**Hand-over after customer visit: desktop robot arm kit**

The customer is a building-toy brand that sells only online. Its buyers already own pin-and-beam sets and want something that moves. They want a programmable robotic arm, built at home from blocks, with a turning base, shoulder, elbow and gripping jaws. It is driven from a phone or handset and repeats stored routines.

Volume is 20,000 kits a year. They aim to sell at about $90, so a boxed kit should cost about $30 to make.

- It must fit their system: holes at 8 mm pitch, 4.9 mm bore with 6.2 mm counterbores; cross-shaped axles 4.75 mm across with 1.8 mm ribs; module 1 gears.
- Built and posed for display, it stays within 450 × 300 × 340 mm and 1.2 kg.
- It lifts 100 g at least 330 mm out from the shoulder, and also picks things off the desk in front of it. It stands free, with no clamp.
- The base turns right round, as often as the child likes. Shoulder and elbow each swing at least 80 degrees.
- The jaws close fully and open to at least 120 mm.
- Switched off, it keeps its pose.
- It runs 45 minutes on a charge, from an ordinary USB-C lead.

It is used indoors, dry, by children who will hold a button down after a joint has reached its end. Nothing may break when they do.

Returns eat the margin. The parcel gets thrown about, and one cracked or missing piece should mean a small envelope in the post, not a whole kit coming back. The customer builds it without glue.

The product page sells it, so it has to look like heavy machinery from every side, with details that read as metal.

# The design

## What 100 g does to a toy arm

I set the upper arm at 184 mm and put the middle of the jaws 192 mm beyond the elbow. The load then hangs 376 mm from the shoulder, past the 330 mm asked.

The payload alone asks 0.1 × 9.81 × 0.376 = 0.37 N m. I estimate 210 g of upper arm, 130 g of forearm and 40 g of jaws. With them the shoulder needs about 0.99 N m when the arm is straight and near level. The elbow needs about 0.34 N m with the forearm level.

The other hard case is a child holding the button at an end stop. Whatever the motor can still give then goes through plastic teeth and axles.

## Keeping it from tipping over

The base is a flat grid of open frames inside a rim, whose front corners stand 100 mm ahead of the turning axis. With an upright column on that axis, the arm and load at full reach tip it forward with about 0.57 N m, against 0.61 N m holding it down. A nudge would topple it.

A deeper base or ballast would cure that, at the cost of size or mass. Instead the column leans back 37 degrees on bent struts, which puts the shoulder 72 mm behind the axis. The same sum then gives 0.38 against 0.76 N m. The lean follows a 3-4-5 triangle, so the bent struts still land on the hole grid.

## Holding the pose with the power off

Hobby servos at the joints would be simple, but they sag when switched off. Plain spur trains run backwards too. Every joint therefore has a single-start worm on a 24-tooth wheel. The lead is 3.14 mm on a pitch diameter of 8 mm, an angle of 7 degrees. Dry friction of 0.2 holds up to 11 degrees, so the worm locks.

The price is efficiency: I count 0.24 through a worm with its thrust face, and 0.88 through each spur pair. The worms are nylon and the wheels acetal, so that unlike plastics rub.

## Gearing each joint

All four motors are brushed 20 mm planetary gearmotors at 7.4 V in the same moulded block case. The cost aim decides this: one case, and no encoders. The standard motor gives 0.04 N m at 300 rpm.

- **Shoulder.** A worm wheel directly on the joint gives 0.075 × 24 × 0.24 = 0.43 N m even with a slower gearbox, which is too little. I add 11-tooth pinions, idlers and two 40-tooth gears pinned to the arm, 87 to 1. The standard motor then reaches 0.65 N m, still short. The slower gearbox, 0.075 N m at 150 rpm, gives 1.22 N m at 10 degrees a second. Its nose is dark, to tell it apart.
- **Elbow.** Worm, two pairs of 16-tooth gears, 18-tooth pinions and 40-tooth gears make 53 to 1: 0.40 N m at 34 degrees a second. The motor sits back at the shoulder and drives through two axles joined end to end. At the elbow, its 25 g would add 0.05 N m to the shoulder's load.
- **Base.** Equal gears, a worm, and a 20-tooth pinion walking round a fixed 60-tooth turntable make 72 to 1: 0.54 N m at 25 degrees a second.
- **Jaws.** One worm lies between two wheels, so the jaws move equally and oppositely at 24 to 1, with 0.23 N m shared between them.

## When the button stays pressed

The board reads each motor's own current and cuts that motor off at 0.7 A, or 0.85 A for the jaws. The shoulder then pushes with 1.52 N m. Split over two gears of 20 mm pitch radius, that is 38 N on each mesh. The shoulder's worm-wheel axle is glass-filled nylon and hangs in bearings close beside the wheel. The other axles are acetal.

The stops are beams, not gears. Two fingers on the upper arm land on the worm's frame at the top of the travel. At the bottom, the white side beams land on the column's panels. Two toe beams under the forearm stop the elbow both ways. The jaws close on each other. With nothing to stop them as they open, they would swing back into the forearm's cladding, so each lands on a short angle beam, pinned to the forearm's side beam and to the head's upper frame. It lets the jaws open to about 160 mm and takes about 15 N at cut-off.

## Turning without winding up the leads

With battery and board in the base, all four motor leads would twist at every turn, so the base would need a stop or slip rings. The hub rides in the leaning column instead, and no lead crosses the base axis.

The turntable's halves are the bearing: a 54 mm disc on a journal in an 18 mm bore, held from below by a keeper on two screws. At full reach the arm and its load alone would tip over the disc's rim with about 0.52 N m, so over 38 mm the keeper carries less than 14 N. The 167 mm toothed ring is ornament and turns with the platform. It runs 1.2 mm above the base frames, so it clears them when the turntable tilts in its 0.3 mm play.

The hub holds a two-cell 500 mAh pack, the board, a USB-C socket and a slide switch. Each motor has a two-core lead with a keyed plug. The elbow and jaw leads cross the shoulder with slack.

## Hundreds of pieces for thirty dollars

At 20,000 kits, pins alone run to several million a year. Printing or machining cannot meet the price, so the structure is injection moulded.

Beams, panels and frames are ABS; pins, gears and most axles are acetal, which slides. Plain beams are 7.4 wide and 7.8 mm thick, with pockets between the holes down to a 2 mm web, which saves mass and cooling time. They part through the middle in plain tools. Frames and panels need slides for their side holes and sockets.

The metal look is silver paint on ABS. The silver pipe elbows, edge caps and short thin beams come from the same tools as the plain ones, so they cost a spray and no new steel.

## Building it, and mending it by post

Motors, turntable and hub are closed units. Everything else snaps on pins or presses on axles, so any loose piece can be posted and swapped.

The base grid comes first, then rim and fittings, ring, base drive and platform. The column follows with its panels, then the upper arm on its axle and the forearm on the elbow axle. The panels in front of the hub unpin to reach the plugs. A motor's case is welded, so a failed motor is replaced whole.

## Check against the brief

- **100 g at 330 mm:** met by calculation at 376 mm, 1.22 against 0.99 N m at the shoulder and 0.40 against 0.34 at the elbow. The friction values need a test, and the grip needs the pads named below.
- **Picking off the desk:** met. At its lower stop the upper arm holds the elbow 178 mm above the desk, and the jaws reach 213 mm beyond it, so they touch down more than 100 mm in front of the base.
- **Standing free:** met by calculation, 0.76 against 0.38 N m.
- **Swing:** met. Shoulder 96 degrees and elbow 94, against 80; base endless.
- **Jaws:** met, shut to about 160 mm, against 120.
- **Pose held when off:** met by the worm angle; to be tested with worn, polished worms.
- **Size:** met, about 400 × 267 × 300 mm, against 450 × 300 × 340.
- **Mass:** about 1.0 kg estimated, against 1.2, to be weighed.
- **45 minutes:** to be tested in ordinary play, but missed with even one motor at full load. One motor at 0.6 A and the board at 0.1 A empty the pack in 43 minutes; with two motors it lasts 23. Two motors and the board need 1.3 × 0.75 = 0.98 Ah, so a pack of at least 1000 mAh, with a larger hub and a longer charge. Rails and shoulder motor box the hub in, so it must grow forward and push the panels there outward; that fit is still to be checked.
- **USB-C charging:** met, at 0.25 A.
- **Phone or handset, stored routines:** missed for routines that turn the base, which can't find its zero; the rest to be tested. The board has a radio module, but the app and handset are separate work.
- **8 mm system:** met as drawn: 8 mm pitch, 4.9 mm holes with 6.2 mm counterbores, 4.75 mm axles with 1.8 mm ribs, module 1 gears. Axles press in by only 0.03 mm, so first mouldings must be tried with the customer's own pieces, and the tools corrected to suit.
- **Held buttons and parcel damage:** to be tested.
- **Posting single pieces, no glue:** met, except inside the closed units.
- **Machine look:** met with painted trim; scratches will show the plastic.
- **$30:** not costed; motors, pack, board, mouldings and packing must be priced before release. Shared tools, one motor case and no encoders serve it; the larger pack, the base's sensor and the jaws' pads add to it.

Weak spots remain. Without position sensors, routines are timed runs and drift. The board's program therefore starts each run by driving the shoulder up, clear of the desk, and then elbow and jaws, onto their stops; the base has none and needs a sensor for its zero, on the turning part. A full pack at 8.4 V also drives the motors about a quarter faster than one down to 6.6 V, so the program scales each timed move by 7.4 V over the pack's own voltage. Both go into the first kits sold. How far a run then strays is to be tested. At cut-off each jaw presses with about 2.6 N at its middle, so 100 g needs a friction of 0.19, and slick objects may slip. The fingers therefore need rubber pads. The slide switch is rated 0.3 A and four motors at cut-off draw 3 A, so it only works a transistor on the board, which carries the motor current.

The model that follows has neither the larger hub nor the base's sensor nor the jaws' pads yet. Next come:

1. The hub's new size, which holds up release because it changes tools.
2. A place for the base's sensor, a way for its lead and its socket on the hub, which hold it up too.
3. The rubber pads and their fixing to the fingers, also before release.

design.py (build123d, millimetres) builds the pieces and their assembly, and ends with product, the parts list, where each made piece names the folder of its shop programs. Its other words: bodies: what moves as one, the first standing still; joins: how the copies of a body hold; joints: a tree, each at 0 in the pose drawn; stops: copies that meet at the end of a range; couples: gears, screws, belts and cables; cables: drawn only; order: each copy with the way it comes from, and how far; show: about six seconds of the product at work; yearly: how many are made in a year; spec: the ratings, loads, sizes and flows of such a product; drives: what moves each axis; tools: tool points with their payload. Part 1 of 3:

FILE: design.py
"""Desktop robotic arm built from a pin-and-beam construction kit: base, shoulder, elbow and two jaws."""

import math
from collections import Counter, defaultdict, namedtuple
from contextlib import contextmanager
from functools import cache
from itertools import combinations

from build123d import *


# ---------------------------------------------------------------- the block system
M = 8  # one module: the hole pitch
BEAM_W, BEAM_T, THIN_T = 7.4, 7.8, 3.8
HOLE_D, SINK_D, SINK_FLOOR = 4.9, 6.2, 3.1  # pin hole, its counterbore, and the counterbore's floor from the middle
POCKET_R, POCKET_W, POCKET_WEB = 3.42, 5.1, 2  # core-outs between the holes
AXLE_D, AXLE_RIB, AXLE_LEAD = 4.75, 1.8, 0.4  # cross axle, with the lead-in at its ends
CROSS_D, CROSS_RIB = 4.72, 1.82  # cross hole: the flanks slide and drive; the tips grip on a short land, about 10 N
CROSS_LAND, CROSS_MOUTH = 1, 4.85  # half of that land, and the size that the tips open to
PIN_D, PIN_BORE, PIN_LIP, PIN_COLLAR = 4.92, 3.2, 5.6, 6.0  # friction pin: its fingers spring against the waist of the hole
PIN_COLLAR_L, PIN_SLOT_W, PIN_SLOT_L = 1.6, 1.4, 5.5
LIP_RISE, LIP_LAND, LIP_ROOM = 0.45, 0.1, 1.2  # the lip's ramps, 45 degrees on and off, its crest, and the groove that takes it
TONGUE_W, TONGUE_ROOT, TONGUE_GAP = 1.6, 2.4, 0.5  # in the middle of a long pin
PEG_GAP, PEG_W, PEG_BORE = 1.8, 3.2, 1.6  # the split peg under a tile
END_PLAY = 0.1  # each element ends this far short of its module
SLEEVE_D, WAIST_D, FLANGE_T, BUSH_SLOT = 7.2, 6.7, 1.1, 0.8
WORM_RELIEF = 0.6  # off the edges of the H frame, where the wheel passes
STOP_KNEE, STOP_L, STOP_W, STOP_SLANT, STOP_ROUND = (24.4, 9.5), 13, 4, 45, 1  # the stop beam's finger, which passes between motor and hanger beam
DRAFT = 0.6
STRUT_BEND = math.degrees(math.atan2(4, 3))  # the 3-4-5 bend
JAW_KNEE = 3 * math.sqrt(0.5)  # modules that the jaw beam's slanted part covers each way
ELBOW_R, ELBOW_CORE = 6, 2.4
PIPE_RIB = 2.5

# ---------------------------------------------------------------- gears, all module 1 and 20 degrees
PRESSURE_ANGLE, BACKLASH, FACE, ROOT_ROUND = 20, 0.14, 3.8, 0.3
Teeth = namedtuple("Teeth", "count tip root shift lead face", defaults=(0, 0, FACE))  # radii; lead: degrees from the cross hole to the first tooth
T12, T16, T20, T60 = Teeth(12, 6.9, 4.55), Teeth(16, 9, 6.75), Teeth(20, 11, 8.75), Teeth(60, 31, 28.75)
T24, T40 = Teeth(24, 13, 10.75, face=6.4), Teeth(40, 20.85, 18.75, face=5)
T11 = Teeth(11, 6.8, 4.65, 0.4, face=7.4)  # the shoulder's pinion: shifted for a stout root, 2 by 1 modules from a gear 24
T18 = Teeth(18, 9.85, 7.75)
WHEEL = Teeth(24, 12.65, 10.75, lead=3.75, face=6)  # a quarter pitch off, so that two on one worm make the jaws meet in the middle
WORM_D, WORM_ROOT, WORM_LEAD, WORM_CREST, WORM_FOOT = 10, 6.5, math.pi, 0.84, 1.94
WORM_RUNOUT, LONG_WORM = 1.6, 5  # the long worm fills the window of a frame; modules
GEAR_RIM, GEAR_WEB, GEAR_HUB, GEAR_EYES, GEAR_BAND = 17.2, 1.6, 8.1, 9.6, 1.2
BEVEL_HEEL = -0.6
DISC_D, DISC_GROOVE, DISC_HOLES, DISC_VEE = 24, 0.8, 6, 1

# ---------------------------------------------------------------- ring and turntable
RING_R, RING_TEETH, RING_TIP, RING_ROOT, RING_HOLES = 80, 35, 69, 71.2, 6  # RING_HOLES: degrees apart
TABLE_BORE, TABLE_PLAY, TABLE_DISC, TABLE_WALL, TABLE_FACE = 18, 0.3, 54, 2, 6.6  # bearing sizes
TABLE_LIFT = 1  # the turntable is this much over two modules high, so that the ring clears the base when it tilts in its play
KEEPER_D, KEEPER_SEAT, KEEPER_SCREWS = 23, 3.6, [(5, 0), (-5, 0)]
SCREW_D, SCREW_L, SCREW_PILOT, SCREW_CLEAR, SCREW_HEAD, SCREW_BOSS = 2.2, 9.5, 1.7, 2.4, 4.2, 4.6

# ---------------------------------------------------------------- panels and trim
SKIN = 1.4
ARC_CENTRE, ARC_ACROSS, ARC_OUT, PANEL_EDGE = (-15, -2), 18.9, 13.9, -19.9  # the quarter ellipse that all curved panels share
PANEL_BOSS, PANEL_BOSS_SHIFT = 8.1, -0.2
VENT_L, VENT_W, VENT_AT, VENT_BARB = 9, 1.2, (20, -10.5), 1.7
WINDOW_L, WINDOW_EDGE, WINDOW_FLOOR, WINDOW_WALL = 24, -3.2, 1.8, 1
FAIRING = [(0, 5), (9.6, 5), (9.6, 1.6), (19, 1.6), (21, -5), (37, -14), (38, -21), (0, -21)]
EDGE_CAP = [(-3.8, 3.8), (1, 3.8), (5, 1.4), (8.6, -3.2), (10.2, -7.4), (8.4, -8), (4.6, -3.8), (-3.8, -3.8)]
SIDE_CAP = [(-3.8, -3.8), (3.8, -3.8), (3.8, 3), (3, 8), (1, 12), (-0.6, 11.2), (-0.2, 6), (-3.8, 3.4)]
TILE_T, GROOVE = 2.8, 1.1
DECK_L, DECK_W, DECK_H = 12 * M - 0.2, 38.4, 5
PLACARD, PLACARD_TILT, PLACARD_LUG = 4 * M - 0.2, 58, (-12, -7.4)
COVER_L, COVER_W, COVER_SIDE, COVER_H, COVER_NOSE = 7 * M - 0.2, 3 * M - 0.2, 2.6, 6.4, 14
FLAT_SKIN, SEAM_LINE, COVER_SEAM = 1.3, 0.3, -M / 2
SLATS, SLAT_PITCH, SLAT_GAP = 6, 14, 3
LOUVRE_W, LOUVRE_FLOOR, LOUVRE_T, LOUVRE_LUGS = 5 * M - 0.2, 4.4, 3, (1.5, 3.5)  # the lugs, in modules
ARCH_RISE, ARCH_BAND, ARCH_BAND_T = 7.8, [(-0.5, 11.6), (18, 10), (34, 3.4)], 1.8

# ---------------------------------------------------------------- motor and hub: their insides
MOTOR_W, MOTOR_L, MOTOR_FOOT, MOTOR_WALL, MOTOR_FLOOR, MOTOR_BEVEL = 23.6, 47.8, 15.8, 1.1, 1.6, 1.2
MOTOR_SEAM = [(13, -16), (5, -16), (3, -7.9), (-3, -7.9), (-6.4, -19), (-6.8, -44), (-13, -44.5)]  # (y, z): the nose's hood, the case's tongues, the nose's cradle
MOTOR_WINDOW, WINDOW_AT, NOSE_RIM = 2.2, (7.6, -20), 9
CRADLE_WALL, BEAD_W, BEAD_H = 1.7, 0.5, 0.25  # the bead on the seam leads the weld, and leaves the case room to sink
SOCKET_D, SOCKET_FLANGE, SOCKET_L, SOCKET_PLAY = 7.4, 9.2, 12.8, 0.3
GEARBOX_D, GEARBOX_AT, GEARBOX_L, CAN_FLATS, CAN_END, CAN_PLAY = 20, -13, 11, 15.1, -44, 0.2
SHAFT_D, SHAFT_FLATS, SHAFT_TIP, SHAFT_IN = 5, 3, -8.9, 6
NOSE_POST, NOSE_POST_R = 4.4, 8.4
WIRE_D, LEAD_HOLE, LEAD_AT, RIB_SPAN = 1.2, 3.8, 7.4, 7.4
RELIEF_D, RELIEF_BORE, RELIEF_FLANGE = 5, 2.5, 0.8
PAD_L, PAD_W, PAD_T, PAD_R = 14, 6, 3, 0.5  # foam, in a gap of 2.2 behind each gearmotor and over each end of the pack
HUB_L, HUB_W, HUB_H, HUB_WALL, HUB_R, HUB_RIB = 57, 39.2, 23.6, 1.4, 2.5, 1.3
HUB_FLOOR, HUB_PINS = HUB_WALL - HUB_H / 2, 2.5  # HUB_PINS: modules from the middle
BOARD_L, BOARD_W, BOARD_T, BOARD_Z = 53.2, 35.6, 1.2, 3.8
HUB_SPLIT = BOARD_Z + BOARD_T
HUB_SCREWS = [(0, 14.8), (0, -14.8)]
PACK_L, PACK_W, PACK_T, PACK_AT, PACK_PLAY, WIRE_GAP = 38, 22, 12, -1, 0.4, 8
PORT_W, PORT_L, PORT_H, PORT_AT = 5.9, 7.6, 4.8, 23.8  # JST PH side-entry socket, two ways
PLUG_W, PLUG_L, PLUG_H, PLUG_OUT = 4.7, 6.8, 3.4, 1.6  # JST PHR-2 housing
MOTOR_PORTS = [-12, -4, 4, 12]
USB_W, USB_L, USB_H, USB_MOUTH, USB_TONGUE, USB_DEPTH = 8.94, 6.8, 3.2, (8.34, 2.56), (6.69, 0.7), 6.2  # USB Type-C receptacle
USB_AT, USB_ROOM = (-24, -10.5), (12.6, 6.8)  # the room takes the largest body of a Type-C plug
SWITCH_L, SWITCH_W, SWITCH_H, SWITCH_AT, SWITCH_TRAVEL = 9, 3.6, 3.5, (-23.8, 9.5), 2  # C&K JS102011SAQN
KNOB_W, KNOB_L, KNOB_Z = 1.5, 2, 2
SLIDER_L, SLIDER_W, SLIDER_OUT, SLIDER_FLANGE, SLIDER_GAP = 7, 3.6, 7.7, (12, 1), 0.2
LAMPS = [(-18.5, 1.5), (-18.5, -1.5)]  # on, and charging
PACK_PADS = [(-24.5, y) for y in (-2.54, 0, 2.54)]  # plus, minus, thermistor

X, Y, Z = Vector(1, 0, 0), Vector(0, 1, 0), Vector(0, 0, 1)

# ================================================================ where each element connects, in modules
# hole: for a pin, open both ways; bearing hole: without counterbores; side hole: cored from the side its axis points to; cross: for an axle; socket: a blind cross hole
Port = namedtuple("Port", "kind at axis length", defaults=(Z, 1))


def row(count, start=(0, 0, 0), step=X):
    return [Vector(start) + step * k for k in range(count)]


def holes(points, axis=Z, kind="hole", length=1):
    return [Port(kind, Vector(p), axis, length) for p in points]


def bent_ports(points):
    return holes(points[1:-1]) + holes([points[0], points[-1]], kind="cross")


def frame_ports(long, wide):
    """Along the sides, holes through the face and through the side take turns; a short end has three through its side."""
    a, b = long // 2, wide // 2
    ports = []
    for s in (1, -1):
        ports += holes([(x, s * b, 0) for x in range(-a, a + 1, 2)])
        ports += holes([(x, s * b, 0) for x in range(1 - a, a, 2)], Y * s, "side hole")
        ports += holes([(s * a, y, 0) for y in range(1 - b, b, 1 if wide == 5 else 2)], X * s, "side hole")
        ports += holes([(s * a, y, 0) for y in range(2 - b, b, 2) if wide > 5])
    return ports


def panel_sockets(end):
    return holes([(end, 0, 0), (end, -2, 1)], X * math.copysign(1, end), "socket")


def ring_point(angle):
    return X.rotate(Axis.Z, angle) * (RING_R / M)


STRUT_WAY = X.rotate(Axis.Z, STRUT_BEND)
STRUT_HOLES = row(4, (-3, 0, 0)) + row(5, STRUT_WAY, STRUT_WAY)
JAW_HOLES = row(7) + row(3, (6 + JAW_KNEE, JAW_KNEE, 0), Y)
CROSS = [Port("cross", Vector())]
HALF_CROSS = [Port("cross", Vector(), Z, 0.5)]
EYE = [Port("hole", Vector())]
AROUND = [X, Y, -X, -Y]

PORTS = {
    **{f"beam {n}": holes(row(n)) for n in (2, 3, 5, 7, 9, 11, 13, 15)},
    **{f"two-way beam {n}": holes(row(n)[::2]) + holes(row(n)[1::2], Y) for n in (3, 5, 7, 9, 11, 13, 15)},
    **{f"axle {n}": [Port("axle", Vector(), Z, n)] for n in range(2, 12)},
    "stiff axle 7": [Port("axle", Vector(), Z, 7)],
    **{f"gear {n}": CROSS for n in (11, 12, 16, 18, 20, 24)},
    "gear 40": CROSS + holes(AROUND),
    "thin beam 2": holes(row(2), kind="cross", length=0.5),
    "thin beam 5": holes(row(5), length=0.5),
    "angle beam": holes(row(5) + row(2, Y, Y)),
    "short angle beam": holes(row(3) + [Y]),
    "hanger beam": holes(row(4) + [Y]),
    "toe beam": holes(row(6) + [Y]),
    "stop beam": holes(row(16, X * 2, -X)),
    "step beam": holes(row(5) + row(2, Y, Y) + row(2, (-1, 2, 0), -X)),
    "strut": bent_ports(STRUT_HOLES),
    "jaw beam": bent_ports(JAW_HOLES),
    "frame 5x7": frame_ports(7, 5),
    "frame 7x11": frame_ports(11, 7),
    "H frame": holes([(x, 0, 0) for x in (-2, -1, 1, 2)]) + [Port("bearing hole", Vector())] + [Port("side hole", Vector(2 * s, y, 0), X * s) for s in (1, -1) for y in (1, -1)],
    "cross block": EYE + [Port("cross", X, Y)],
    "end connector": EYE + [Port("socket", X, X)],
    "line connector": EYE + [Port("socket", w, w) for w in (X, -X)],
    "corner connector": EYE + [Port("socket", w, w) for w in (X, Y)],
    "stub eye": EYE + [Port("axle", X, X)],
    "long stub eye": CROSS + [Port("axle", X * 1.5, X, 2)],
    "axle eye": EYE + [Port("axle", w, w) for w in (X, -X)],
    "joiner 2": [Port("cross", Vector(), Z, 2)],
    "joiner 3": [Port("cross", Vector(), Z, 3)],
    "pipe elbow": [Port("socket", w, w) for w in (X, Y)],
    "bush": CROSS, "half bush": HALF_CROSS, "tube": EYE,
    "pin": [Port("pin", Vector(), Z, 2)],
    "long pin": [Port("pin", Z / 2, Z, 3)],
    "axle pin": [Port("pin", -Z / 2), Port("axle", Z / 2)],
    "worm": [Port("cross", Vector(), Z, 2)],
    "long worm": [Port("cross", Vector(), Z, LONG_WORM)],
    "worm wheel": CROSS, "bevel 12": HALF_CROSS, "bevel 20": HALF_CROSS, "six-hole wheel": HALF_CROSS,
    "ring quarter": holes([(7, 7, 0)] + [ring_point(45 + s * k * RING_HOLES) for s in (1, -1) for k in range(1, 7)])
    + holes([ring_point(0) - Z / 4, ring_point(90) + Z / 4], kind="cross", length=0.5),
    "turntable ring": [Port("side hole", Vector(2 * s, y, -1), X * s) for s in (1, -1) for y in (-1, 0, 1)],
    "turntable top": [Port("side hole", Vector(2 * s, y, 1 + TABLE_LIFT / M), X * s) for s in (1, -1) for y in (-1, 0, 1)],
    "curved panel 7": holes([(2, 0, 0), (-2, 0, 0)]) + panel_sockets(3) + panel_sockets(-3),
    "curved panel 11": holes([(x, -2, 1) for x in (-3, -1, 1, 3)] + [(x, 0, 0) for x in (-4, -3, -2, 2, 3, 4)]) + panel_sockets(5) + panel_sockets(-5),
    "left fairing": holes([(1.5, 0, 0)]) + holes([(0.5, 0, 0), (0.5, -2, 1)], -X, "socket") + holes([(3.5, -2, 1)], -Y, "side hole"),
    "right fairing": holes([(-1.5, 0, 0)]) + holes([(-0.5, 0, 0), (-0.5, -2, 1)], X, "socket") + holes([(-3.5, -2, 1)], -Y, "side hole"),
    "edge cap": CROSS, "side cap": CROSS,
    "flat panel": holes([(x, y, 0) for x in (-2.5, 1.5) for y in (1, -1)]) + [Port("side hole", Vector(x, s, 0), Y * s) for x in (-1.5, 2.5) for s in (1, -1)]
    + [Port("side hole", Vector(2.5, 0, 0), X)],
    "louvre": [Port("side hole", Vector(2 * s, y, 0), X * s) for s in (1, -1) for y in LOUVRE_LUGS],
    "arch": holes([(0, 0, 0), (4, 0, 0)]),
    "top cover": holes([(2, 1, -0.5), (2, -1, -0.5)], kind="peg"),
    "nose tile": holes([(1, 0, -0.5), (-1, 0, -0.5)], kind="peg"),
    "grille tile": holes([-Z / 2], kind="peg"), "oval tile": holes([-Z / 2], kind="peg"),
    "deck plate": holes([(-2.5, 2, -0.5), (-0.5, -2, -0.5), (1.5, 2, -0.5)], kind="peg"),
    "placard tile": [Port("cross", Vector(0, *PLACARD_LUG) / M, X)],
    "motor nose": holes([X - Z / 2, -X - Z / 2]) + holes([Y - Z / 2, -Y - Z / 2], kind="side hole"),
    "motor socket": [Port("socket", -Z / 2)],
    "hub tray": [Port("side hole", Vector(x, 2 * s, -1), Y * s) for x in (HUB_PINS, -HUB_PINS) for s in (1, -1)],
    "hub lid": holes([(1.5, 0, 2), (-0.5, 0, 2)], kind="peg"),
}


# ================================================================ features that the elements share
def lean(depth):
    return depth * math.tan(math.radians(DRAFT))


def turned(profile):
    """A body of revolution about Z from its (radius, z) profile."""
    with BuildPart() as body:
        with BuildSketch(Plane.XZ):
            Polygon(*profile, align=None)
        revolve(axis=Axis.Z)
    return body.part


def mirrored(half):
    """A profile that is the same below z = 0 as above, from the axis round to the axis."""
    return [(0, -half[-1][1]), *[(r, -z) for r, z in reversed(half) if z], *half, (0, half[-1][1])]


@cache
def cross_section(across, rib):
    with BuildSketch() as section:
        Rectangle(M, rib)
        Rectangle(rib, M)
        Circle(across / 2, mode=Mode.INTERSECT)
    return section.sketch


@cache
def cutter(kind, length, drafted=False):
    """The room that a port takes out of an element, about Z."""
    r, sink, half = HOLE_D / 2, SINK_D / 2, length * M / 2
    if kind == "hole" and length < 1:
        return turned(mirrored([(r, 0), (r, half - 0.4), (r + 0.4, half)]))
    if kind == "hole":
        return turned(mirrored([(r, 0), (r + lean(SINK_FLOOR), SINK_FLOOR), (sink, SINK_FLOOR), (sink + lean(1), half)]))
    if kind == "side hole":
        deep, mouth = (r - lean(SINK_FLOOR), r + lean(half)) if drafted else (r, r + lean(SINK_FLOOR))
        return turned([(0, -half), (deep, -half), (mouth, SINK_FLOOR), (sink, SINK_FLOOR), (sink, half), (0, half)])
    if kind == "bearing hole":
        return turned(mirrored([(r, 0), (r + lean(half), half)]))
    grip, mouth = CROSS_D / 2, CROSS_MOUTH / 2
    land = {2: 2 * CROSS_LAND, 3: M / 2 + 2 * CROSS_LAND}.get(length, CROSS_LAND)  # a joiner's reaches the ends of two axles
    tips = [(0, -half), (grip, -half), (grip, 2.5 * CROSS_LAND - half), (mouth, half), (0, half)] if kind == "socket" else mirrored([(grip, land), (mouth, half)])
    with BuildPart() as room:
        if drafted and kind == "cross" and length == 1:  # the draft opens it from its waist
            extrude(cross_section(CROSS_D, CROSS_RIB), amount=half, both=True, taper=-DRAFT)
        else:
            extrude(cross_section(M, CROSS_RIB), amount=half, both=True)
            add(Rot(0, 0, 45) * turned(tips), mode=Mode.INTERSECT)
    return room.part


def seat(port):
    """The place of a port's middle, with Z along it and the cross square to the element."""
    return Plane(port.at * M, x_dir=Z if abs(port.axis.Z) < 0.5 else X, z_dir=port.axis).location


def cutters(shape, drafted=False):
    return [seat(p) * cutter(p.kind, p.length, drafted) for p in PORTS[shape] if p.kind not in ("pin", "axle", "peg")]


def lip_grooves(shape):
    """Behind each side hole the pin's lip springs out into a groove that runs the way the mould opens."""
    with BuildPart() as groove:
        with BuildSketch():
            with Locations((-SINK_FLOOR - LIP_ROOM / 2, 0)):
                Rectangle(LIP_ROOM, SINK_D)
        extrude(amount=M / 2, both=True, taper=-DRAFT)
    return [Plane(p.at * M, x_dir=p.axis, z_dir=Z).location * groove.part for p in PORTS[shape] if p.kind == "side hole"]


@cache
def eye(d=BEAM_W):
    return turned(mirrored([(d / 2, 0), (d / 2 - lean(BEAM_T / 2), BEAM_T / 2)]))


@cache
def lips():
    """Two lips about z = 0, toward +X and -X. Each is as round as the pin, so that it passes the hole once its finger gives."""
    r, shift = PIN_D / 2, (PIN_LIP - PIN_D) / 2
    with BuildPart() as pair:
        with GridLocations(2 * shift, 0, 2, 1):
            add(turned(mirrored([(r, LIP_LAND / 2), (r - LIP_RISE, LIP_LAND / 2 + LIP_RISE)])))
    return pair.part


def lip_at(modules):
    """From the collar to the crest of the lip."""
    return modules * M - LIP_RISE - LIP_LAND / 2


@cache
def peg():
    """Two fingers that hang from z = 0 and snap through a pin hole; their lips point along Y."""
    with BuildPart() as part:
        with Locations((0, 0, -lip_at(1))):
            add(lips(), rotation=(0, 0, 90))
        Cylinder(PIN_D / 2, lip_at(1) - LIP_RISE / 2, align=(Align.CENTER, Align.CENTER, Align.MAX))
        Box(PEG_W, M, BEAM_T + END_PLAY, align=(Align.CENTER, Align.CENTER, Align.MAX), mode=Mode.INTERSECT)
        with BuildSketch():
            Rectangle(M, PEG_GAP)
        extrude(amount=M, dir=-Z, taper=-DRAFT, mode=Mode.SUBTRACT)
    return part.part


def pegs(shape, turn=0):
    return [Pos(p.at * M + Z * M / 2) * Rot(0, 0, turn) * peg() for p in PORTS[shape]]


# ================================================================ beams and frames
@cache
def core_out():
    """The waisted pockets, one in each face, between two pin holes that lie along X. They open into the counterbores"""
    with BuildSketch() as waist:
        Rectangle(M / 2, POCKET_W)
        with GridLocations(M, 0, 2, 1):
            Circle(POCKET_R, mode=Mode.SUBTRACT)
    with BuildPart() as pockets:
        for s in (1, -1):
            with BuildSketch(Plane((0, 0, s * M / 2), x_dir=X, z_dir=-Z * s)):
                Rectangle(M / 2 + 2, POCKET_W + 0.1)
            extrude(amount=M / 2 - SINK_FLOOR, taper=DRAFT)
            with BuildSketch(Plane((0, 0, s * SINK_FLOOR), x_dir=X, z_dir=-Z * s)):
                add(waist.sketch)
            extrude(amount=SINK_FLOOR - POCKET_WEB / 2, taper=DRAFT)
    return pockets.part


def core_outs(shape):
    ports = [p for p in PORTS[shape] if p.kind == "hole" and p.axis == Z and p.length == 1]
    pairs = [(a.at, b.at) for a, b in combinations(ports, 2) if abs((a.at - b.at).length - 1) < 0.01]
    return [Plane((a + b) * M / 2, x_dir=b - a, z_dir=Z).location * core_out() for a, b in pairs]


def beam(shape, corners, thick=BEAM_T):
    """A beam whose middle line runs through the corners."""
    with BuildPart() as part:
        with BuildSketch():
            for a, b in zip(corners, corners[1:]):
                SlotCenterPoint((Vector(a) + Vector(b)) * M / 2, Vector(b) * M, BEAM_W)
        extrude(amount=thick / 2, both=True, taper=DRAFT)
        add(cutters(shape, drafted=True) + core_outs(shape), mode=Mode.SUBTRACT)
    return part.part


def straight(shape, thick=BEAM_T):
    return beam(shape, [(0, 0), (max(p.at.X for p in PORTS[shape]), 0)], thick)


def make_beam_2(): return straight("beam 2")
def make_beam_3(): return straight("beam 3")
def make_beam_5(): return straight("beam 5")
def make_beam_7(): return straight("beam 7")
def make_beam_9(): return straight("beam 9")
def make_beam_11(): return straight("beam 11")
def make_beam_13(): return straight("beam 13")
def make_beam_15(): return straight("beam 15")
def make_two_way_beam_3(): return straight("two-way beam 3")
def make_two_way_beam_5(): return straight("two-way beam 5")
def make_two_way_beam_7(): return straight("two-way beam 7")
def make_two_way_beam_9(): return straight("two-way beam 9")
def make_two_way_beam_11(): return straight("two-way beam 11")
def make_two_way_beam_13(): return straight("two-way beam 13")
def make_two_way_beam_15(): return straight("two-way beam 15")
def make_thin_beam_2(): return straight("thin beam 2", THIN_T)
def make_thin_beam_5(): return straight("thin beam 5", THIN_T)
def make_angle_beam(): return beam("angle beam", [(4, 0), (0, 0), (0, 2)])
def make_short_angle_beam(): return beam("short angle beam", [(2, 0), (0, 0), (0, 1)])
def make_hanger_beam(): return beam("hanger beam", [(3, 0), (0, 0), (0, 1)])
def make_toe_beam(): return beam("toe beam", [(5, 0), (0, 0), (0, 1)])
def make_step_beam(): return beam("step beam", [(4, 0), (0, 0), (0, 2), (-2, 2)])
def make_strut(): return beam("strut", [STRUT_HOLES[0], (0, 0), STRUT_HOLES[-1]])


def make_stop_beam():
    """The shoulder's axle passes at its origin. Its finger lands on the column's upper H frame and ends the arm's rise"""
    heel, *_, end = (port.at.X * M for port in PORTS["stop beam"])
    half, knee, finger = BEAM_W / 2, Vector(STOP_KNEE), X.rotate(Axis.Z, STOP_SLANT) * STOP_L
    crook = knee + Vector(-1, math.tan(math.radians(90 - STOP_SLANT) / 2)) * STOP_W
    with BuildPart() as part:
        with BuildSketch():
            with BuildLine():
                FilletPolyline((end, -half), (knee.X, -half), knee, knee + finger, crook + finger, crook, (crook.X, half), (end, half), radius=STOP_ROUND)
                ThreePointArc((end, half), (end - half, 0), (end, -half))
            make_face()
        extrude(amount=BEAM_T / 2)
        draft(part.faces().filter_by(Plane.XY, reverse=True), Plane.XY, DRAFT)
        mirror(about=Plane.XY)
        add(cutters("stop beam", drafted=True) + core_outs("stop beam") + [Pos(heel + M / 2, 0) * core_out()], mode=Mode.SUBTRACT)
    return part.part


def make_jaw_beam():
    knee, heel = JAW_HOLES[6], JAW_HOLES[7]
    with BuildPart() as part:
        add(beam("jaw beam", [JAW_HOLES[0], knee, heel, JAW_HOLES[-1]]))
        with BuildSketch():  # the slot in the slanted part
            with Locations((knee + heel) * M / 2):
                SlotCenterToCenter(M, HOLE_D, rotation=45)
        extrude(amount=M / 2, both=True, taper=-DRAFT, mode=Mode.SUBTRACT)
    return part.part


def frame(shape, long, wide):
    """An open frame; its rails are solid between the holes"""
    with BuildPart() as part:
        with BuildSketch():
            RectangleRounded((long - 1) * M + BEAM_W, (wide - 1) * M + BEAM_W, BEAM_W / 2)
        extrude(amount=BEAM_T / 2, both=True, taper=DRAFT)
        with BuildSketch():
            Rectangle((long - 1) * M - BEAM_W, (wide - 1) * M - BEAM_W)
        extrude(amount=M / 2, both=True, taper=-DRAFT, mode=Mode.SUBTRACT)
        add(lip_grooves(shape), mode=Mode.SUBTRACT)
        add(cutters(shape), mode=Mode.SUBTRACT)
    return part.part


def make_frame_5x7(): return frame("frame 5x7", 7, 5)
def make_frame_7x11(): return frame("frame 7x11", 11, 7)


def make_h_frame():
    """Bears the shoulder's worm. Its ends are round, and thin enough for the pins' lips to spring out behind them"""
    inner, outer = 2 * M - SINK_FLOOR, 2 * M + BEAM_T / 2
    with BuildPart() as part:
        with BuildSketch():
            Rectangle(4 * M, BEAM_W)
        extrude(amount=BEAM_T / 2, both=True, taper=DRAFT)
        with BuildSketch(Plane.YZ):
            with GridLocations(BEAM_W, BEAM_T, 2, 2):
                Rectangle(2 * WORM_RELIEF, 2 * WORM_RELIEF, rotation=45)
        extrude(amount=M / 2, both=True, mode=Mode.SUBTRACT)
        with BuildPart(mode=Mode.PRIVATE) as ends:
            with BuildSketch():
                with GridLocations(inner + outer, 0, 2, 1):
                    Rectangle(outer - inner, 4 * M)
            extrude(amount=M / 2, both=True, taper=DRAFT)
            with BuildSketch(Plane.YZ):
                SlotCenterToCenter(2 * M, BEAM_T)
            extrude(amount=3 * M, both=True, mode=Mode.INTERSECT)
        add(ends.part)
        add(cutters("H frame"), mode=Mode.SUBTRACT)
    return part.part


# ================================================================ pins, axles, bushes and connectors
def pin_side(length):
    """One side of a pin, from z = 0 up: half of the collar, the tube, and two fingers with their lips."""
    r, tip = PIN_D / 2, length * M - END_PLAY
    with BuildPart() as side:
        add(turned([(0, 0), (PIN_COLLAR / 2, 0), (PIN_COLLAR / 2, PIN_COLLAR_L / 2), (r, PIN_COLLAR_L / 2), (r, tip), (0, tip)]))
        with Locations((0, 0, lip_at(length))):
            add(lips())
        with BuildSketch(Plane.XZ):
            with Locations((0, length * M)):
                SlotOverall(2 * PIN_SLOT_L, PIN_SLOT_W, rotation=90)
        extrude(amount=M / 2, both=True, taper=-DRAFT, mode=Mode.SUBTRACT)
        split(bisect_by=Plane.XY.offset(tip), keep=Keep.BOTTOM)
    return side.part


def pin_bore(half):
    return turned(mirrored([(PIN_BORE / 2, 0), (PIN_BORE / 2 + lean(M), half)]))


def make_pin():
    with BuildPart() as part:
        add(pin_side(1))
        mirror(about=Plane.XY)
        add(pin_bore(M), mode=Mode.SUBTRACT)
    return part.part


def make_long_pin():
    """One module below the collar and two above. The middle beam snaps behind two tongues, so the tube stays whole where it is sheared."""
    free_end = M + END_PLAY
    with BuildPart() as part:
        add(pin_side(1), rotation=(180, 0, 0))
        add(pin_side(2))
        with BuildPart(mode=Mode.PRIVATE) as beads:
            with Locations((0, 0, lip_at(1))):
                add(lips(), rotation=(0, 0, 90))
            Box(TONGUE_W, M, 2 * M, mode=Mode.INTERSECT)
        add(beads.part)
        with BuildSketch(Plane.XZ):
            with Locations((0, TONGUE_ROOT)):
                Rectangle(TONGUE_W + 2 * TONGUE_GAP, free_end + TONGUE_GAP - TONGUE_ROOT, align=(Align.CENTER, Align.MIN))
                Rectangle(TONGUE_W, free_end - TONGUE_ROOT, align=(Align.CENTER, Align.MIN), mode=Mode.SUBTRACT)
        extrude(amount=M, both=True, mode=Mode.SUBTRACT)
        with Locations((0, 0, M / 2)):
            add(pin_bore(1.5 * M), mode=Mode.SUBTRACT)
    return part.part


@cache
def axle_bar(modules):
    half, r = modules * M / 2 - END_PLAY, AXLE_D / 2
    with BuildPart() as part:
        add(turned(mirrored([(r, half - AXLE_LEAD), (r - AXLE_LEAD, half)])))
        with BuildSketch():
            with GridLocations(AXLE_RIB + AXLE_D, AXLE_RIB + AXLE_D, 2, 2):
                Rectangle(AXLE_D, AXLE_D)
        extrude(amount=half, both=True, mode=Mode.SUBTRACT)
    return part.part


def make_axle_2(): return axle_bar(2)
def make_axle_3(): return axle_bar(3)
def make_axle_4(): return axle_bar(4)
def make_axle_5(): return axle_bar(5)
def make_axle_6(): return axle_bar(6)
def make_axle_7(): return axle_bar(7)
def make_stiff_axle_7(): return axle_bar(7)  # glass-filled, for the shoulder's worm wheel
def make_axle_9(): return axle_bar(9)
def make_axle_10(): return axle_bar(10)
def make_axle_11(): return axle_bar(11)


def make_axle_pin():
    with BuildPart() as part:
        add(axle_bar(2))
        split(bisect_by=Plane.XY.offset(-END_PLAY))
        add(pin_side(1), rotation=(180, 0, 0))
        add(turned([(0, -M), (PIN_BORE / 2 + lean(M), -M), (PIN_BORE / 2, -SKIN), (0, -SKIN)]), mode=Mode.SUBTRACT)
    return part.part


def sleeve(shape, half_profile):
    with BuildPart() as part:
        add(turned(mirrored(half_profile)))
        add(cutters(shape), mode=Mode.SUBTRACT)
    return part.part


def make_bush():
    """Slit between its flanges, so that it springs on the axle."""
    half = BEAM_T / 2
    with BuildPart() as part:
        add(sleeve("bush", [(WAIST_D / 2, half - FLANGE_T), (BEAM_W / 2, half - FLANGE_T), (BEAM_W / 2, half)]))
        Box(BUSH_SLOT, M, BEAM_T - 3 * FLANGE_T, mode=Mode.SUBTRACT)
    return part.part


def make_half_bush():
    half = THIN_T / 2
    return sleeve("half bush", [(WAIST_D / 2, 0), (BEAM_W / 2, half - FLANGE_T), (BEAM_W / 2, half)])


def make_joiner_2():
    half = M - END_PLAY
    return sleeve("joiner 2", [(SLEEVE_D / 2, half - AXLE_LEAD), (SLEEVE_D / 2 - AXLE_LEAD / 2, half)])


def make_joiner_3():
    half = 1.5 * M - END_PLAY
    return sleeve("joiner 3", [(BEAM_W / 2, M / 4), (WAIST_D / 2, M / 4), (WAIST_D / 2, M), (BEAM_W / 2, M), (BEAM_W / 2, half)])


def make_cross_block():
    with BuildPart() as part:
        add(eye())
        with BuildSketch():
            Rectangle(M - 1, WAIST_D, align=(Align.MIN, Align.CENTER))
        extrude(amount=WAIST_D / 2, both=True, taper=DRAFT)
        with Locations((M, 0, 0)):
            Cylinder(BEAM_W / 2, BEAM_T, rotation=(90, 0, 0))
        add(cutters("cross block"), mode=Mode.SUBTRACT)
    return part.part


def make_tube():
    with BuildPart() as part:
        add(eye())
        add(cutters("tube"), mode=Mode.SUBTRACT)
    return part.part


def connector(shape):
    """An eye with a sleeve for each socket and a stub for each axle."""
    with BuildPart() as part:
        add(eye())
        for port in PORTS[shape][1:]:
            with BuildSketch(Plane((0, 0, 0), z_dir=port.axis)):
                Circle(SLEEVE_D / 2)
            extrude(amount=(1.5 if port.kind == "socket" else 0.5) * M - END_PLAY)
            if port.kind == "axle":
                add(seat(port) * Pos(0, 0, -M / 2) * axle_bar(port.length + 1))
        add(cutters(shape, drafted=True), mode=Mode.SUBTRACT)
    return part.part


def make_end_connector(): return connector("end connector")
def make_line_connector(): return connector("line connector")
def make_corner_connector(): return connector("corner connector")
def make_stub_eye(): return connector("stub eye")
def make_long_stub_eye(): return connector("long stub eye")
def make_axle_eye(): return connector("axle eye")


def make_pipe_elbow():
    end = 1.5 * M - END_PLAY
    with BuildPart() as part:
        with BuildLine():
            FilletPolyline((end, 0), (0, 0), (0, end), radius=ELBOW_R)
        with BuildSketch(Plane.YZ.offset(end)):
            Circle(BEAM_T / 2)
        sweep()
        add(cutters("pipe elbow"), mode=Mode.SUBTRACT)
        with BuildSketch(Plane.YZ.offset(ELBOW_CORE / 2)):  # cores out the bend
            with Locations((ELBOW_CORE / 4, 0)):
                Circle(ELBOW_CORE / 2)
        extrude(amount=end, mode=Mode.SUBTRACT)
    return part.part


def make_ribbed_pipe():
    half, bore = 2.5 * M - END_PLAY, HOLE_D / 2
    crest, root = BEAM_T / 2 + 0.2, SLEEVE_D / 2
    ribs = [p for k in range(round(5 * M / PIPE_RIB)) for z in [(k + 0.5) * PIPE_RIB - 2.5 * M] for p in ((root, z - 1), (crest, z - 0.5), (crest, z + 0.5), (root, z + 1))]
    return turned([(bore + lean(half), -half), (root, -half), *ribs, (root, half), (bore + lean(half), half), (bore, 0)])


# ================================================================ gears and wheels
@cache
def gear_outline(teeth):
    """Involute teeth; each flank is the arc through three of its points, and runs on radially below the base circle into a round root."""
    pitch, angle = teeth.count / 2, math.radians(PRESSURE_ANGLE)
    base = pitch * math.cos(angle)
    thickness = math.pi / 2 + 2 * teeth.shift * math.tan(angle) - BACKLASH

    def involute(a):
        return math.tan(a) - a

    def point(r, k, side):
        half = thickness / (2 * pitch) + involute(angle) - involute(math.acos(min(base / r, 1)))
        a = math.radians(teeth.lead) + 2 * math.pi * k / teeth.count + side * half
        return r * math.cos(a), r * math.sin(a)

    foot = teeth.root + ROOT_ROUND
    low = max(base, foot)
    flank = [low, (low + teeth.tip) / 2, teeth.tip]
    with BuildSketch() as outline:
        with BuildLine():
            for k in range(teeth.count):
                ThreePointArc(*[point(r, k, -1) for r in flank])
                Line(point(teeth.tip, k, -1), point(teeth.tip, k, 1))
                ThreePointArc(*[point(r, k, 1) for r in reversed(flank)])
                ThreePointArc(point(foot, k, 1), point(teeth.root, k + 0.5, 0), point(foot, k + 1, -1))
                if low > foot:
                    Line(point(low, k, 1), point(foot, k, 1))
                    Line(point(foot, k + 1, -1), point(low, k + 1, -1))
        make_face()
    return outline.sketch


def gear(shape, teeth):
    with BuildPart() as part:
        extrude(gear_outline(teeth), amount=teeth.face / 2, both=True)
        if teeth.count >= 20 and teeth.face > FACE:  # a wide rim on a thinner web
            with Locations((0, 0, M / 2), (0, 0, -M / 2)):
                Cylinder(teeth.root - GEAR_BAND, M - 2 * GEAR_BAND, mode=Mode.SUBTRACT)
        add(eye())
        if teeth.count >= 20:
            with PolarLocations((teeth.root + BEAM_W / 2) / 2, 4, start_angle=45):
                Cylinder((teeth.root - BEAM_W / 2) / 2 - GEAR_BAND - 0.2, M, mode=Mode.SUBTRACT)
        add(cutters(shape), mode=Mode.SUBTRACT)
    return part.part


def make_gear_11(): return gear("gear 11", T11)
def make_gear_12(): return gear("gear 12", T12)
def make_gear_16(): return gear("gear 16", T16)
def make_gear_18(): return gear("gear 18", T18)
def make_gear_20(): return gear("gear 20", T20)
def make_gear_24(): return gear("gear 24", T24)
def make_worm_wheel(): return gear("worm wheel", WHEEL)


def make_gear_40():
    with BuildPart() as part:
        extrude(gear_outline(T40), amount=T40.face / 2, both=True)
        Cylinder(GEAR_RIM, M, mode=Mode.SUBTRACT)
        Cylinder(GEAR_RIM, GEAR_WEB)
        with PolarLocations((GEAR_RIM + M + HOLE_D) / 2, 4):  # ribs from the hub to the rim
            Box(GEAR_RIM - M, GEAR_BAND, FACE)
        with BuildSketch():  # the hub and its four pin holes stand as one cross
            for turn in (0, 90):
                SlotCenterToCenter(2 * M, GEAR_HUB, rotation=turn)
        extrude(amount=BEAM_T / 2, both=True, taper=DRAFT)
        with GridLocations(2 * GEAR_EYES, 2 * GEAR_EYES, 2, 2):
            Cylinder(BEAM_W / 2 + 0.2, FACE + 2)
            Cylinder(HOLE_D / 2, M, mode=Mode.SUBTRACT)
        add(cutters("gear 40"), mode=Mode.SUBTRACT)
    return part.part


def worm_body(shape, *sleeves):
    """One start, right hand; the crest crosses +X at z = 0. sleeves: the profile beyond the thread."""
    half, root, tip = M - END_PLAY, WORM_ROOT / 2, WORM_D / 2
    with BuildPart() as turn:
        with BuildSketch(Plane.XZ):
            edge = WORM_LEAD / 2
            Polygon((root, WORM_FOOT / 2 - edge), (tip, WORM_CREST / 2 - edge), (tip + 0.5, WORM_CREST / 2 - edge), (tip + 0.5, edge - WORM_CREST / 2),
                    (tip, edge - WORM_CREST / 2), (root, edge - WORM_FOOT / 2), align=None)
        sweep(path=Helix(WORM_LEAD, WORM_LEAD, root), is_frenet=True)
    with BuildPart() as part:
        add(Rot(0, 0, 45) * turned(mirrored([(tip - 0.02, half - WORM_RUNOUT), (root - 0.05, half), *sleeves])))
        for k in range(-4, 3):
            add(Pos(0, 0, (k + 0.5) * WORM_LEAD) * turn.part, mode=Mode.SUBTRACT)
        add(cutters(shape), mode=Mode.SUBTRACT)
    return part.part


def make_worm(): return worm_body("worm")


def make_long_worm():
    """Worm and spacers in one, with a thrust flange at each end."""
    r, end = WORM_ROOT / 2 - 0.05, LONG_WORM * M / 2 - END_PLAY
    return worm_body("long worm", (r, end - M / 2), (BEAM_W / 2, end - FLANGE_T), (BEAM_W / 2, end))


def bevel(shape, teeth):
    """The silvered ornaments of the ring: a disc with bevelled teeth."""
    half = THIN_T / 2
    with BuildPart() as part:
        extrude(gear_outline(teeth), amount=half, both=True)
        add(turned([(0, -half), (teeth.tip - 0.2, -half), (teeth.tip - 0.2, BEVEL_HEEL), (teeth.root - 0.3, half), (0, half)]), mode=Mode.INTERSECT)
        add(cutters(shape), mode=Mode.SUBTRACT)
    return part.part


def make_bevel_12(): return bevel("bevel 12", T12)
def make_bevel_20(): return bevel("bevel 20", T20)


def make_six_hole_wheel():
    r, half = DISC_D / 2, THIN_T / 2
    with BuildPart() as part:
        add(turned(mirrored([(r - DISC_VEE, 0), (r, half - 1), (r, half), (r - DISC_GROOVE, half), (r - 2 * DISC_GROOVE, half - 0.5), (BEAM_W / 2 + 0.5, half - 0.5), (BEAM_W / 2, half)])))
        with PolarLocations(M - 0.4, DISC_HOLES, start_angle=30):
            Cylinder(HOLE_D / 2, M, mode=Mode.SUBTRACT)
        add(cutters("six-hole wheel"), mode=Mode.SUBTRACT)
    return part.part


# ================================================================ ring and turntable
def make_ring_quarter():
    """A curved beam with half laps at its ends, and a thin rack of 35 teeth inside it."""
    pitch = 90 / RING_TEETH
    lap = math.degrees((BEAM_W / 2 + 0.3) / RING_R)
    rack = [X.rotate(Axis.Z, (k + f) * pitch) * r for k in range(RING_TEETH) for f, r in ((0.16, RING_ROOT), (0.35, RING_TIP), (0.65, RING_TIP), (0.84, RING_ROOT))]
    with BuildPart() as part:
        with BuildSketch():
            SlotArc(CenterArc((0, 0), RING_R, 0, 90, mode=Mode.PRIVATE), BEAM_W)
        extrude(amount=BEAM_T / 2, both=True, taper=DRAFT)
        with BuildSketch():
            with BuildLine():
                back = [X.rotate(Axis.Z, a) * r for a, r in ((90 - 0.16 * pitch, RING_R - M / 2 - 0.4), (90 - lap, RING_R - M / 2 - 0.4), (90 - lap, RING_R - 2))]
                front = [Vector(p.Y, p.X) for p in reversed(back)]
                Polyline(*front, *rack, *back)
                RadiusArc(back[-1], front[0], RING_R - 2)
            make_face()
        extrude(amount=FACE / 2, both=True)
        with Locations(PORTS["ring quarter"][0].at * M):
            add(eye(BEAM_T))
        with Locations((RING_R, 0, M / 4 - END_PLAY / 2), (0, RING_R, END_PLAY / 2 - M / 4)):
            Box(M + 0.4, M + 0.4, M / 2 + END_PLAY, mode=Mode.SUBTRACT)
        add(cutters("ring quarter"), mode=Mode.SUBTRACT)
    return part.part


def table_lugs(root, tip):
    """Two rails of three pin holes, from z = root to z = tip."""
    with BuildPart() as lugs:
        with BuildSketch(Plane.XY.offset(root)):
            with GridLocations(4 * M + BEAM_T / 2 - SINK_FLOOR, 0, 2, 1):  # the pins' lips spring out behind them
                RectangleRounded(BEAM_T / 2 + SINK_FLOOR, 2 * M + BEAM_T, 0.4)
        extrude(amount=abs(tip - root), dir=Z * math.copysign(1, tip - root), taper=DRAFT)
    return lugs.part


def make_turntable_ring():
    """The fixed half: 60 teeth, a thrust face on top and the bore that the top half turns in."""
    low = -BEAM_T / 2
    with BuildPart() as part:
        extrude(Pos(0, 0, low) * gear_outline(T60), amount=TABLE_FACE)
        rim, hub, web, top = TABLE_DISC / 2 - SKIN, TABLE_BORE / 2 + TABLE_WALL, low + TABLE_WALL, low + TABLE_FACE
        add(turned([(hub + lean(M), web), (rim - lean(M), web), (rim, top), (hub, top)]), mode=Mode.SUBTRACT)
        add(turned([(0, low), (TABLE_BORE / 2, low), (TABLE_BORE / 2 + lean(TABLE_FACE), top), (0, top)]), mode=Mode.SUBTRACT)
        add(table_lugs(low, -M - BEAM_W / 2))
        add(cutters("turntable ring"), mode=Mode.SUBTRACT)
    return part.part


def make_turntable_top():
    """The turning half: a disc on a hollow journal, with two bosses for the keeper's screws."""
    low, under, top = -BEAM_T / 2 - TABLE_PLAY / 2, TABLE_FACE - BEAM_T / 2 + TABLE_PLAY / 2, M / 2 + TABLE_LIFT
    journal = (TABLE_BORE - TABLE_PLAY) / 2
    with BuildPart() as part:
        add(turned([(0, top), (TABLE_DISC / 2, top), (TABLE_DISC / 2, under), (journal, under), (journal - lean(M), low), (journal - TABLE_WALL, low),
                    (journal - TABLE_WALL - lean(M), under), (0, under)]))
        with BuildSketch(Plane.XY.offset(low)):
            with Locations(*KEEPER_SCREWS):
                Circle(SCREW_BOSS / 2)
        extrude(amount=under - low, taper=-DRAFT)
        with BuildSketch(Plane.XY.offset(low)):
            with Locations(*KEEPER_SCREWS):
                Circle(SCREW_PILOT / 2)
        extrude(amount=SCREW_L - KEEPER_SEAT + 0.7, mode=Mode.SUBTRACT)
        add(table_lugs(top, M + TABLE_LIFT + BEAM_W / 2))
        add(cutters("turntable top"), mode=Mode.SUBTRACT)
    return part.part


def make_turntable_keeper():
    """Holds the two halves together from below; on two screws, so that its drag can't undo them"""
    with BuildPart() as part:
        Cylinder(KEEPER_D / 2, TABLE_WALL, align=(Align.CENTER, Align.CENTER, Align.MAX))
        with Locations(*KEEPER_SCREWS):
            Cylinder(SCREW_BOSS / 2 + 0.2, KEEPER_SEAT, align=(Align.CENTER, Align.CENTER, Align.MAX))
            Hole(SCREW_CLEAR / 2)
    return part.part


# ================================================================ panels and trim
@cache
def under_skin(depth, length):
    """All that lies more than depth under a curved panel's face. X runs along the panel, Z outward."""
    y, z = ARC_CENTRE
    with BuildPart() as body:
        with BuildSketch(Plane.YZ):
            with Locations(ARC_CENTRE):
                Ellipse(ARC_ACROSS - depth, ARC_OUT - depth)
                Rectangle(4 * M, 4 * M, align=Align.MIN, mode=Mode.INTERSECT)
            Polygon((y - 3 * M, z - 2 * M), (y + ARC_ACROSS - depth, z - 2 * M), (y + ARC_ACROSS - depth, z), ARC_CENTRE, (y, z + ARC_OUT - depth), (y - 3 * M, z + ARC_OUT - depth), align=None)
        extrude(amount=length / 2, both=True)
    return body.part


def panel_body(shape, length):
    """The skin with a lug round each socket and a boss round each pin hole."""
    ports = [p for p in PORTS[shape] if p.kind != "side hole"]
    with BuildPart() as part:
        add(under_skin(0, 4 * length))
        add(under_skin(SKIN, 4 * length), mode=Mode.SUBTRACT)
        for port in ports:
            floor = port.at.Z * M - BEAM_T / 2
            with BuildPart(mode=Mode.PRIVATE) as lug:
                with BuildSketch(Plane.XY.offset(floor)):
                    if port.kind == "socket":
                        with Locations((port.at.X * M - port.axis.X * 0.4, port.at.Y * M)):
                            Rectangle(M + 1.6, SLEEVE_D)
                    else:
                        with Locations((port.at.X * M, port.at.Y * M + PANEL_BOSS_SHIFT * (1 if port.at.Z == 0 else -1))):
                            Circle(PANEL_BOSS / 2 - 0.1)
                extrude(amount=2 * M, taper=-DRAFT)
                add(under_skin(SKIN / 2, 4 * length), mode=Mode.INTERSECT)
            add(lug.part)
        with Locations((0, PANEL_EDGE, -BEAM_T / 2)):
            Box(length, 4 * M, 3 * M, align=(Align.CENTER, Align.MIN, Align.MIN), mode=Mode.INTERSECT)
    return part.part


def scoops(shape):
    """Over each pin hole the skin is opened down to the counterbore."""
    scoop = turned([(0, SINK_FLOOR), (SINK_D / 2, SINK_FLOOR), (SINK_D / 2 + lean(2 * M), 2 * M), (0, 2 * M)])
    return [Pos(p.at * M) * scoop for p in PORTS[shape] if p.kind == "hole"]

def vents():
    with BuildSketch() as slots:
        with Locations(VENT_AT, (-VENT_AT[0], VENT_AT[1])):
            Rectangle(VENT_L, VENT_W)
        for s in (1, -1):  # each ends in a barb
            x, y = (VENT_AT[0] + VENT_L / 2) * s, VENT_AT[1]
            Polygon(*[(x, y), (x - 2 * VENT_BARB * s, y), (x, y - VENT_BARB)][::s], align=None)
    return slots.sketch


def windows(wall=0):
    with BuildSketch() as openings:
        with Locations((3 * M, WINDOW_EDGE - wall), (-3 * M, WINDOW_EDGE - wall)):
            Rectangle(WINDOW_L + 2 * wall, 2 * M, align=(Align.CENTER, Align.MIN))
    return openings.sketch


def make_curved_panel_7():
    shape = "curved panel 7"
    with BuildPart() as part:
        add(panel_body(shape, 7 * M - 2 * END_PLAY))
        add([Pos(p.at * M) * eye() for p in PORTS[shape] if p.kind == "hole"])
        extrude(vents(), amount=2 * M, mode=Mode.SUBTRACT)
        add(cutters(shape), mode=Mode.SUBTRACT)
        add(scoops(shape), mode=Mode.SUBTRACT)
    return part.part


def make_curved_panel_11():
    shape = "curved panel 11"
    with BuildPart() as part:
        add(panel_body(shape, 11 * M - 2 * END_PLAY))
        with BuildPart(mode=Mode.PRIVATE) as trays:  # floor and walls of the two recesses
            extrude(Pos(0, 0, WINDOW_FLOOR) * windows(WINDOW_WALL), amount=2 * M, taper=-DRAFT)
            add(under_skin(SKIN / 2, 11 * M), mode=Mode.INTERSECT)
        add(trays.part)
        with BuildSketch(Plane.XY.offset(-BEAM_T / 2)):  # ties the three bosses under each recess
            with GridLocations(6 * M, 0, 2, 1):
                Rectangle(2 * M, HOLE_D)
        extrude(amount=BEAM_T / 2 + WINDOW_FLOOR, taper=-DRAFT)
        extrude(Pos(0, 0, BEAM_T / 2) * windows(), amount=2 * M, taper=-DRAFT, mode=Mode.SUBTRACT)
        add(cutters(shape), mode=Mode.SUBTRACT)
    return part.part


def make_left_fairing():
    shape = "left fairing"
    with BuildPart() as part:
        add(panel_body(shape, 10 * M))
        with BuildSketch():
            Polygon(*[(max(x, END_PLAY), y) for x, y in reversed(FAIRING)], align=None)
        extrude(amount=2 * M, both=True, mode=Mode.INTERSECT)
        add([Pos(p.at * M) * eye() for p in PORTS[shape] if p.kind == "hole"])
        with BuildPart(mode=Mode.PRIVATE) as tip_eye:
            with BuildSketch(Plane(PORTS[shape][-1].at * M, x_dir=Z, z_dir=Y)):
                SlotCenterPoint((M / 2, 0), (M, 0), BEAM_W)
            extrude(amount=BEAM_W / 2, both=True)
            add(under_skin(SKIN / 2, 10 * M), mode=Mode.INTERSECT)
        add(tip_eye.part)
        add(cutters(shape), mode=Mode.SUBTRACT)
        add(scoops(shape), mode=Mode.SUBTRACT)
    return part.part


def make_right_fairing():
    with BuildPart() as part:
        add(mirror(make_left_fairing(), Plane.YZ, mode=Mode.PRIVATE))
    return part.part


def cap(shape, outline):
    with BuildPart() as part:
        with BuildSketch():
            Polygon(*outline, align=None)
        extrude(amount=BEAM_T / 2, both=True, taper=DRAFT)
        add(cutters(shape, drafted=True), mode=Mode.SUBTRACT)
    return part.part


def make_edge_cap(): return cap("edge cap", EDGE_CAP[::-1])
def make_side_cap(): return cap("side cap", SIDE_CAP)


def make_flat_panel():
    """The top of the forearm: two rails of pin holes under a flat skin with two shallow lines."""
    shape, long, wide = "flat panel", 6 * M - 2 * END_PLAY, 3 * M - 2 * END_PLAY
    with BuildPart() as part:
        with BuildSketch(Plane.XY.offset(-BEAM_T / 2)):
            RectangleRounded(long, wide, 0.8)
        extrude(amount=BEAM_T, taper=DRAFT)
        with BuildSketch(Plane.XY.offset(-BEAM_T / 2)):  # the pocket widens behind each side hole for the pin's lip
            lip = M - SINK_FLOOR
            with Locations((2 * M + lip - M / 2, 0)):
                Rectangle(5 * M - 0.6, BEAM_W, align=(Align.MAX, Align.CENTER))
            with Locations((-1.5 * M, 0)):
                Rectangle(SINK_D, 2 * lip)
            with Locations((2.5 * M - 0.4, lip - SKIN / 2), (2.5 * M - 0.4, SKIN / 2 - lip)):
                Rectangle(SINK_D + 0.6, SKIN)
            Rectangle(2 * M - 1.4, wide - 2 * SKIN)
        extrude(amount=BEAM_T - FLAT_SKIN, taper=DRAFT, mode=Mode.SUBTRACT)
        with Locations((0, M / 2, BEAM_T / 2), (0, -M / 2, BEAM_T / 2)):
            Box(long, SEAM_LINE * math.sqrt(2), SEAM_LINE * math.sqrt(2), rotation=(45, 0, 0), mode=Mode.SUBTRACT)
        add(cutters(shape), mode=Mode.SUBTRACT)
    return part.part


def make_louvre():
    """The slats down the column's back, X across and Z outward. They are one moulding, on two rails"""
    long, lug = SLATS * SLAT_PITCH - SLAT_GAP, BEAM_T / 2 + SINK_FLOOR
    with BuildPart() as part:
        with BuildSketch(Plane.YZ.offset(-LOUVRE_W / 2)):
            with Locations(*[(k * SLAT_PITCH - long / 2, LOUVRE_FLOOR) for k in range(SLATS)]):
                Polygon((0, 0), (SLAT_PITCH - SLAT_GAP, 0), (SLAT_PITCH - SLAT_GAP, SKIN), (SKIN, LOUVRE_T), (0, LOUVRE_T), align=None)
        extrude(amount=LOUVRE_W)
        with BuildSketch(Plane.XY.offset(LOUVRE_FLOOR)):
            with GridLocations(LOUVRE_W - M / 2, 0, 2, 1):
                Rectangle(M / 2, long)
        extrude(amount=SKIN)
        with BuildSketch(Plane.XY.offset(LOUVRE_FLOOR + SKIN)):
            with Locations(*[(math.copysign((LOUVRE_W - lug) / 2, p.at.X), p.at.Y * M) for p in PORTS["louvre"]]):
                Rectangle(lug, BEAM_T)
        extrude(amount=LOUVRE_FLOOR + SKIN + BEAM_W / 2, dir=-Z, taper=DRAFT)
        add(cutters("louvre"), mode=Mode.SUBTRACT)
    return part.part


def make_arch():
    """A silver rib on the gripper head: a band on a web, with a hollow knob at its high rear end."""
    knob = (0, ARCH_RISE)
    with BuildLine() as band:
        ThreePointArc(*ARCH_BAND)
    with BuildPart() as part:
        with BuildSketch():
            with BuildLine():
                add(band.line)
                Polyline(ARCH_BAND[-1], (4 * M, 0), (0, 0), ARCH_BAND[0])
            make_face()
        extrude(amount=SKIN / 2, both=True)
        with BuildSketch():
            SlotArc(band.edge(), ARCH_BAND_T)
        extrude(amount=BEAM_W / 2, both=True, taper=DRAFT)
        with Locations(*[p.at * M for p in PORTS["arch"]]):
            add(eye())
        with Locations(knob):
            add(turned(mirrored([(SLEEVE_D / 2, 0), (SLEEVE_D / 2 - lean(M), BEAM_W / 2 - 0.2)])))
            add(turned(mirrored([(HOLE_D / 2 - lean(M), 0), (HOLE_D / 2, M / 2)])), mode=Mode.SUBTRACT)
        add(cutters("arch"), mode=Mode.SUBTRACT)
    return part.part


def cover_body(wall):
    """The crowned cover of the upper arm, wall under its face; its nose, at +X, slopes down."""
    half, end = COVER_W / 2 - wall, COVER_L / 2 - wall
    with BuildPart() as body:
        with BuildSketch(Plane.YZ):
            with BuildLine():
                Polyline((-half + 0.1, COVER_SIDE - wall), (-half, 0), (half, 0), (half - 0.1, COVER_SIDE - wall))
                ThreePointArc((half - 0.1, COVER_SIDE - wall), (0, COVER_H - wall), (-half + 0.1, COVER_SIDE - wall))
            make_face()
        extrude(amount=end, both=True)
        with BuildSketch(Plane.XZ):
            Polygon((-end, 0), (end, 0), (end - 0.1, COVER_SIDE - wall + 0.4), (end - COVER_NOSE, COVER_H - wall + 0.4), (0.2 - end, COVER_H - wall + 0.4), align=None)
        extrude(amount=COVER_W, both=True, mode=Mode.INTERSECT)
    return body.part


def make_top_cover():
    with BuildPart() as part:
        add(cover_body(0))
        add(cover_body(SKIN), mode=Mode.SUBTRACT)
        with BuildPart(mode=Mode.PRIVATE) as seam:
            with Locations((COVER_SEAM, 0, 0)):
                Box(2 * SEAM_LINE, 2 * COVER_W, 4 * COVER_H)
            add(cover_body(SEAM_LINE), mode=Mode.SUBTRACT)
        add(seam.part, mode=Mode.SUBTRACT)
        with BuildPart(mode=Mode.PRIVATE) as bosses:
            with Locations(*[(p.at.X * M, p.at.Y * M) for p in PORTS["top cover"]]):
                add(turned([(PEG_BORE / 2, 0), (BEAM_W / 2 - 0.4, 0), (BEAM_W / 2 - 0.4 + lean(COVER_H), COVER_H), (PEG_BORE / 2 - lean(COVER_H), COVER_H)]))
            add(cover_body(SKIN / 2), mode=Mode.INTERSECT)
        add(bosses.part)
        add(pegs("top cover", 90))
    return part.part


def make_nose_tile():
    with BuildPart() as part:
        with BuildSketch():
            SlotCenterToCenter(2 * M, BEAM_W)
        extrude(amount=TILE_T)
        chamfer(part.faces().sort_by(Axis.Z)[-1].edges(), 0.4)
        with Locations((M / 2, 0, TILE_T), (-M / 2, 0, TILE_T)):
            Box(0.5, M, 0.5, rotation=(0, 45, 0), mode=Mode.SUBTRACT)
        add(pegs("nose tile"))
    return part.part


def make_oval_tile():
    with BuildPart() as part:
        with BuildSketch():
            SlotCenterToCenter(M, BEAM_W)
        extrude(amount=TILE_T)
        fillet(part.faces().sort_by(Axis.Z)[-1].edges(), 0.6)
        add(pegs("oval tile"))
    return part.part


def make_grille_tile():
    with BuildPart() as part:
        with BuildSketch():
            RectangleRounded(2 * M - 2 * END_PLAY, BEAM_W, 0.8)
        extrude(amount=TILE_T)
        with Locations((0, 0, TILE_T)):
            with GridLocations(2 * GROOVE, 0, 6, 1):
                Box(GROOVE, BEAM_W - 2.4, 2, mode=Mode.SUBTRACT)
        add(pegs("grille tile"))
    return part.part


def make_deck_plate():
    with BuildPart() as part:
        with BuildSketch():
            RectangleRounded(DECK_L, DECK_W, 0.6)
        extrude(amount=DECK_H, taper=DRAFT)
        with BuildSketch():
            Rectangle(DECK_L - 2 * SKIN, DECK_W - 2 * SKIN)
            with Locations(*[(p.at.X * M, p.at.Y * M + math.copysign(0.6, p.at.Y)) for p in PORTS["deck plate"]]):
                Rectangle(SINK_D, BEAM_W, mode=Mode.SUBTRACT)
        extrude(amount=DECK_H - SKIN, taper=DRAFT, mode=Mode.SUBTRACT)
        add(pegs("deck plate"))
        with Locations(*[(p.at.X * M, p.at.Y * M) for p in PORTS["deck plate"]]):
            Cone(PEG_BORE / 2, PEG_BORE / 2 - lean(DECK_H), DECK_H - SKIN, align=(Align.CENTER, Align.CENTER, Align.MIN), mode=Mode.SUBTRACT)
    return part.part
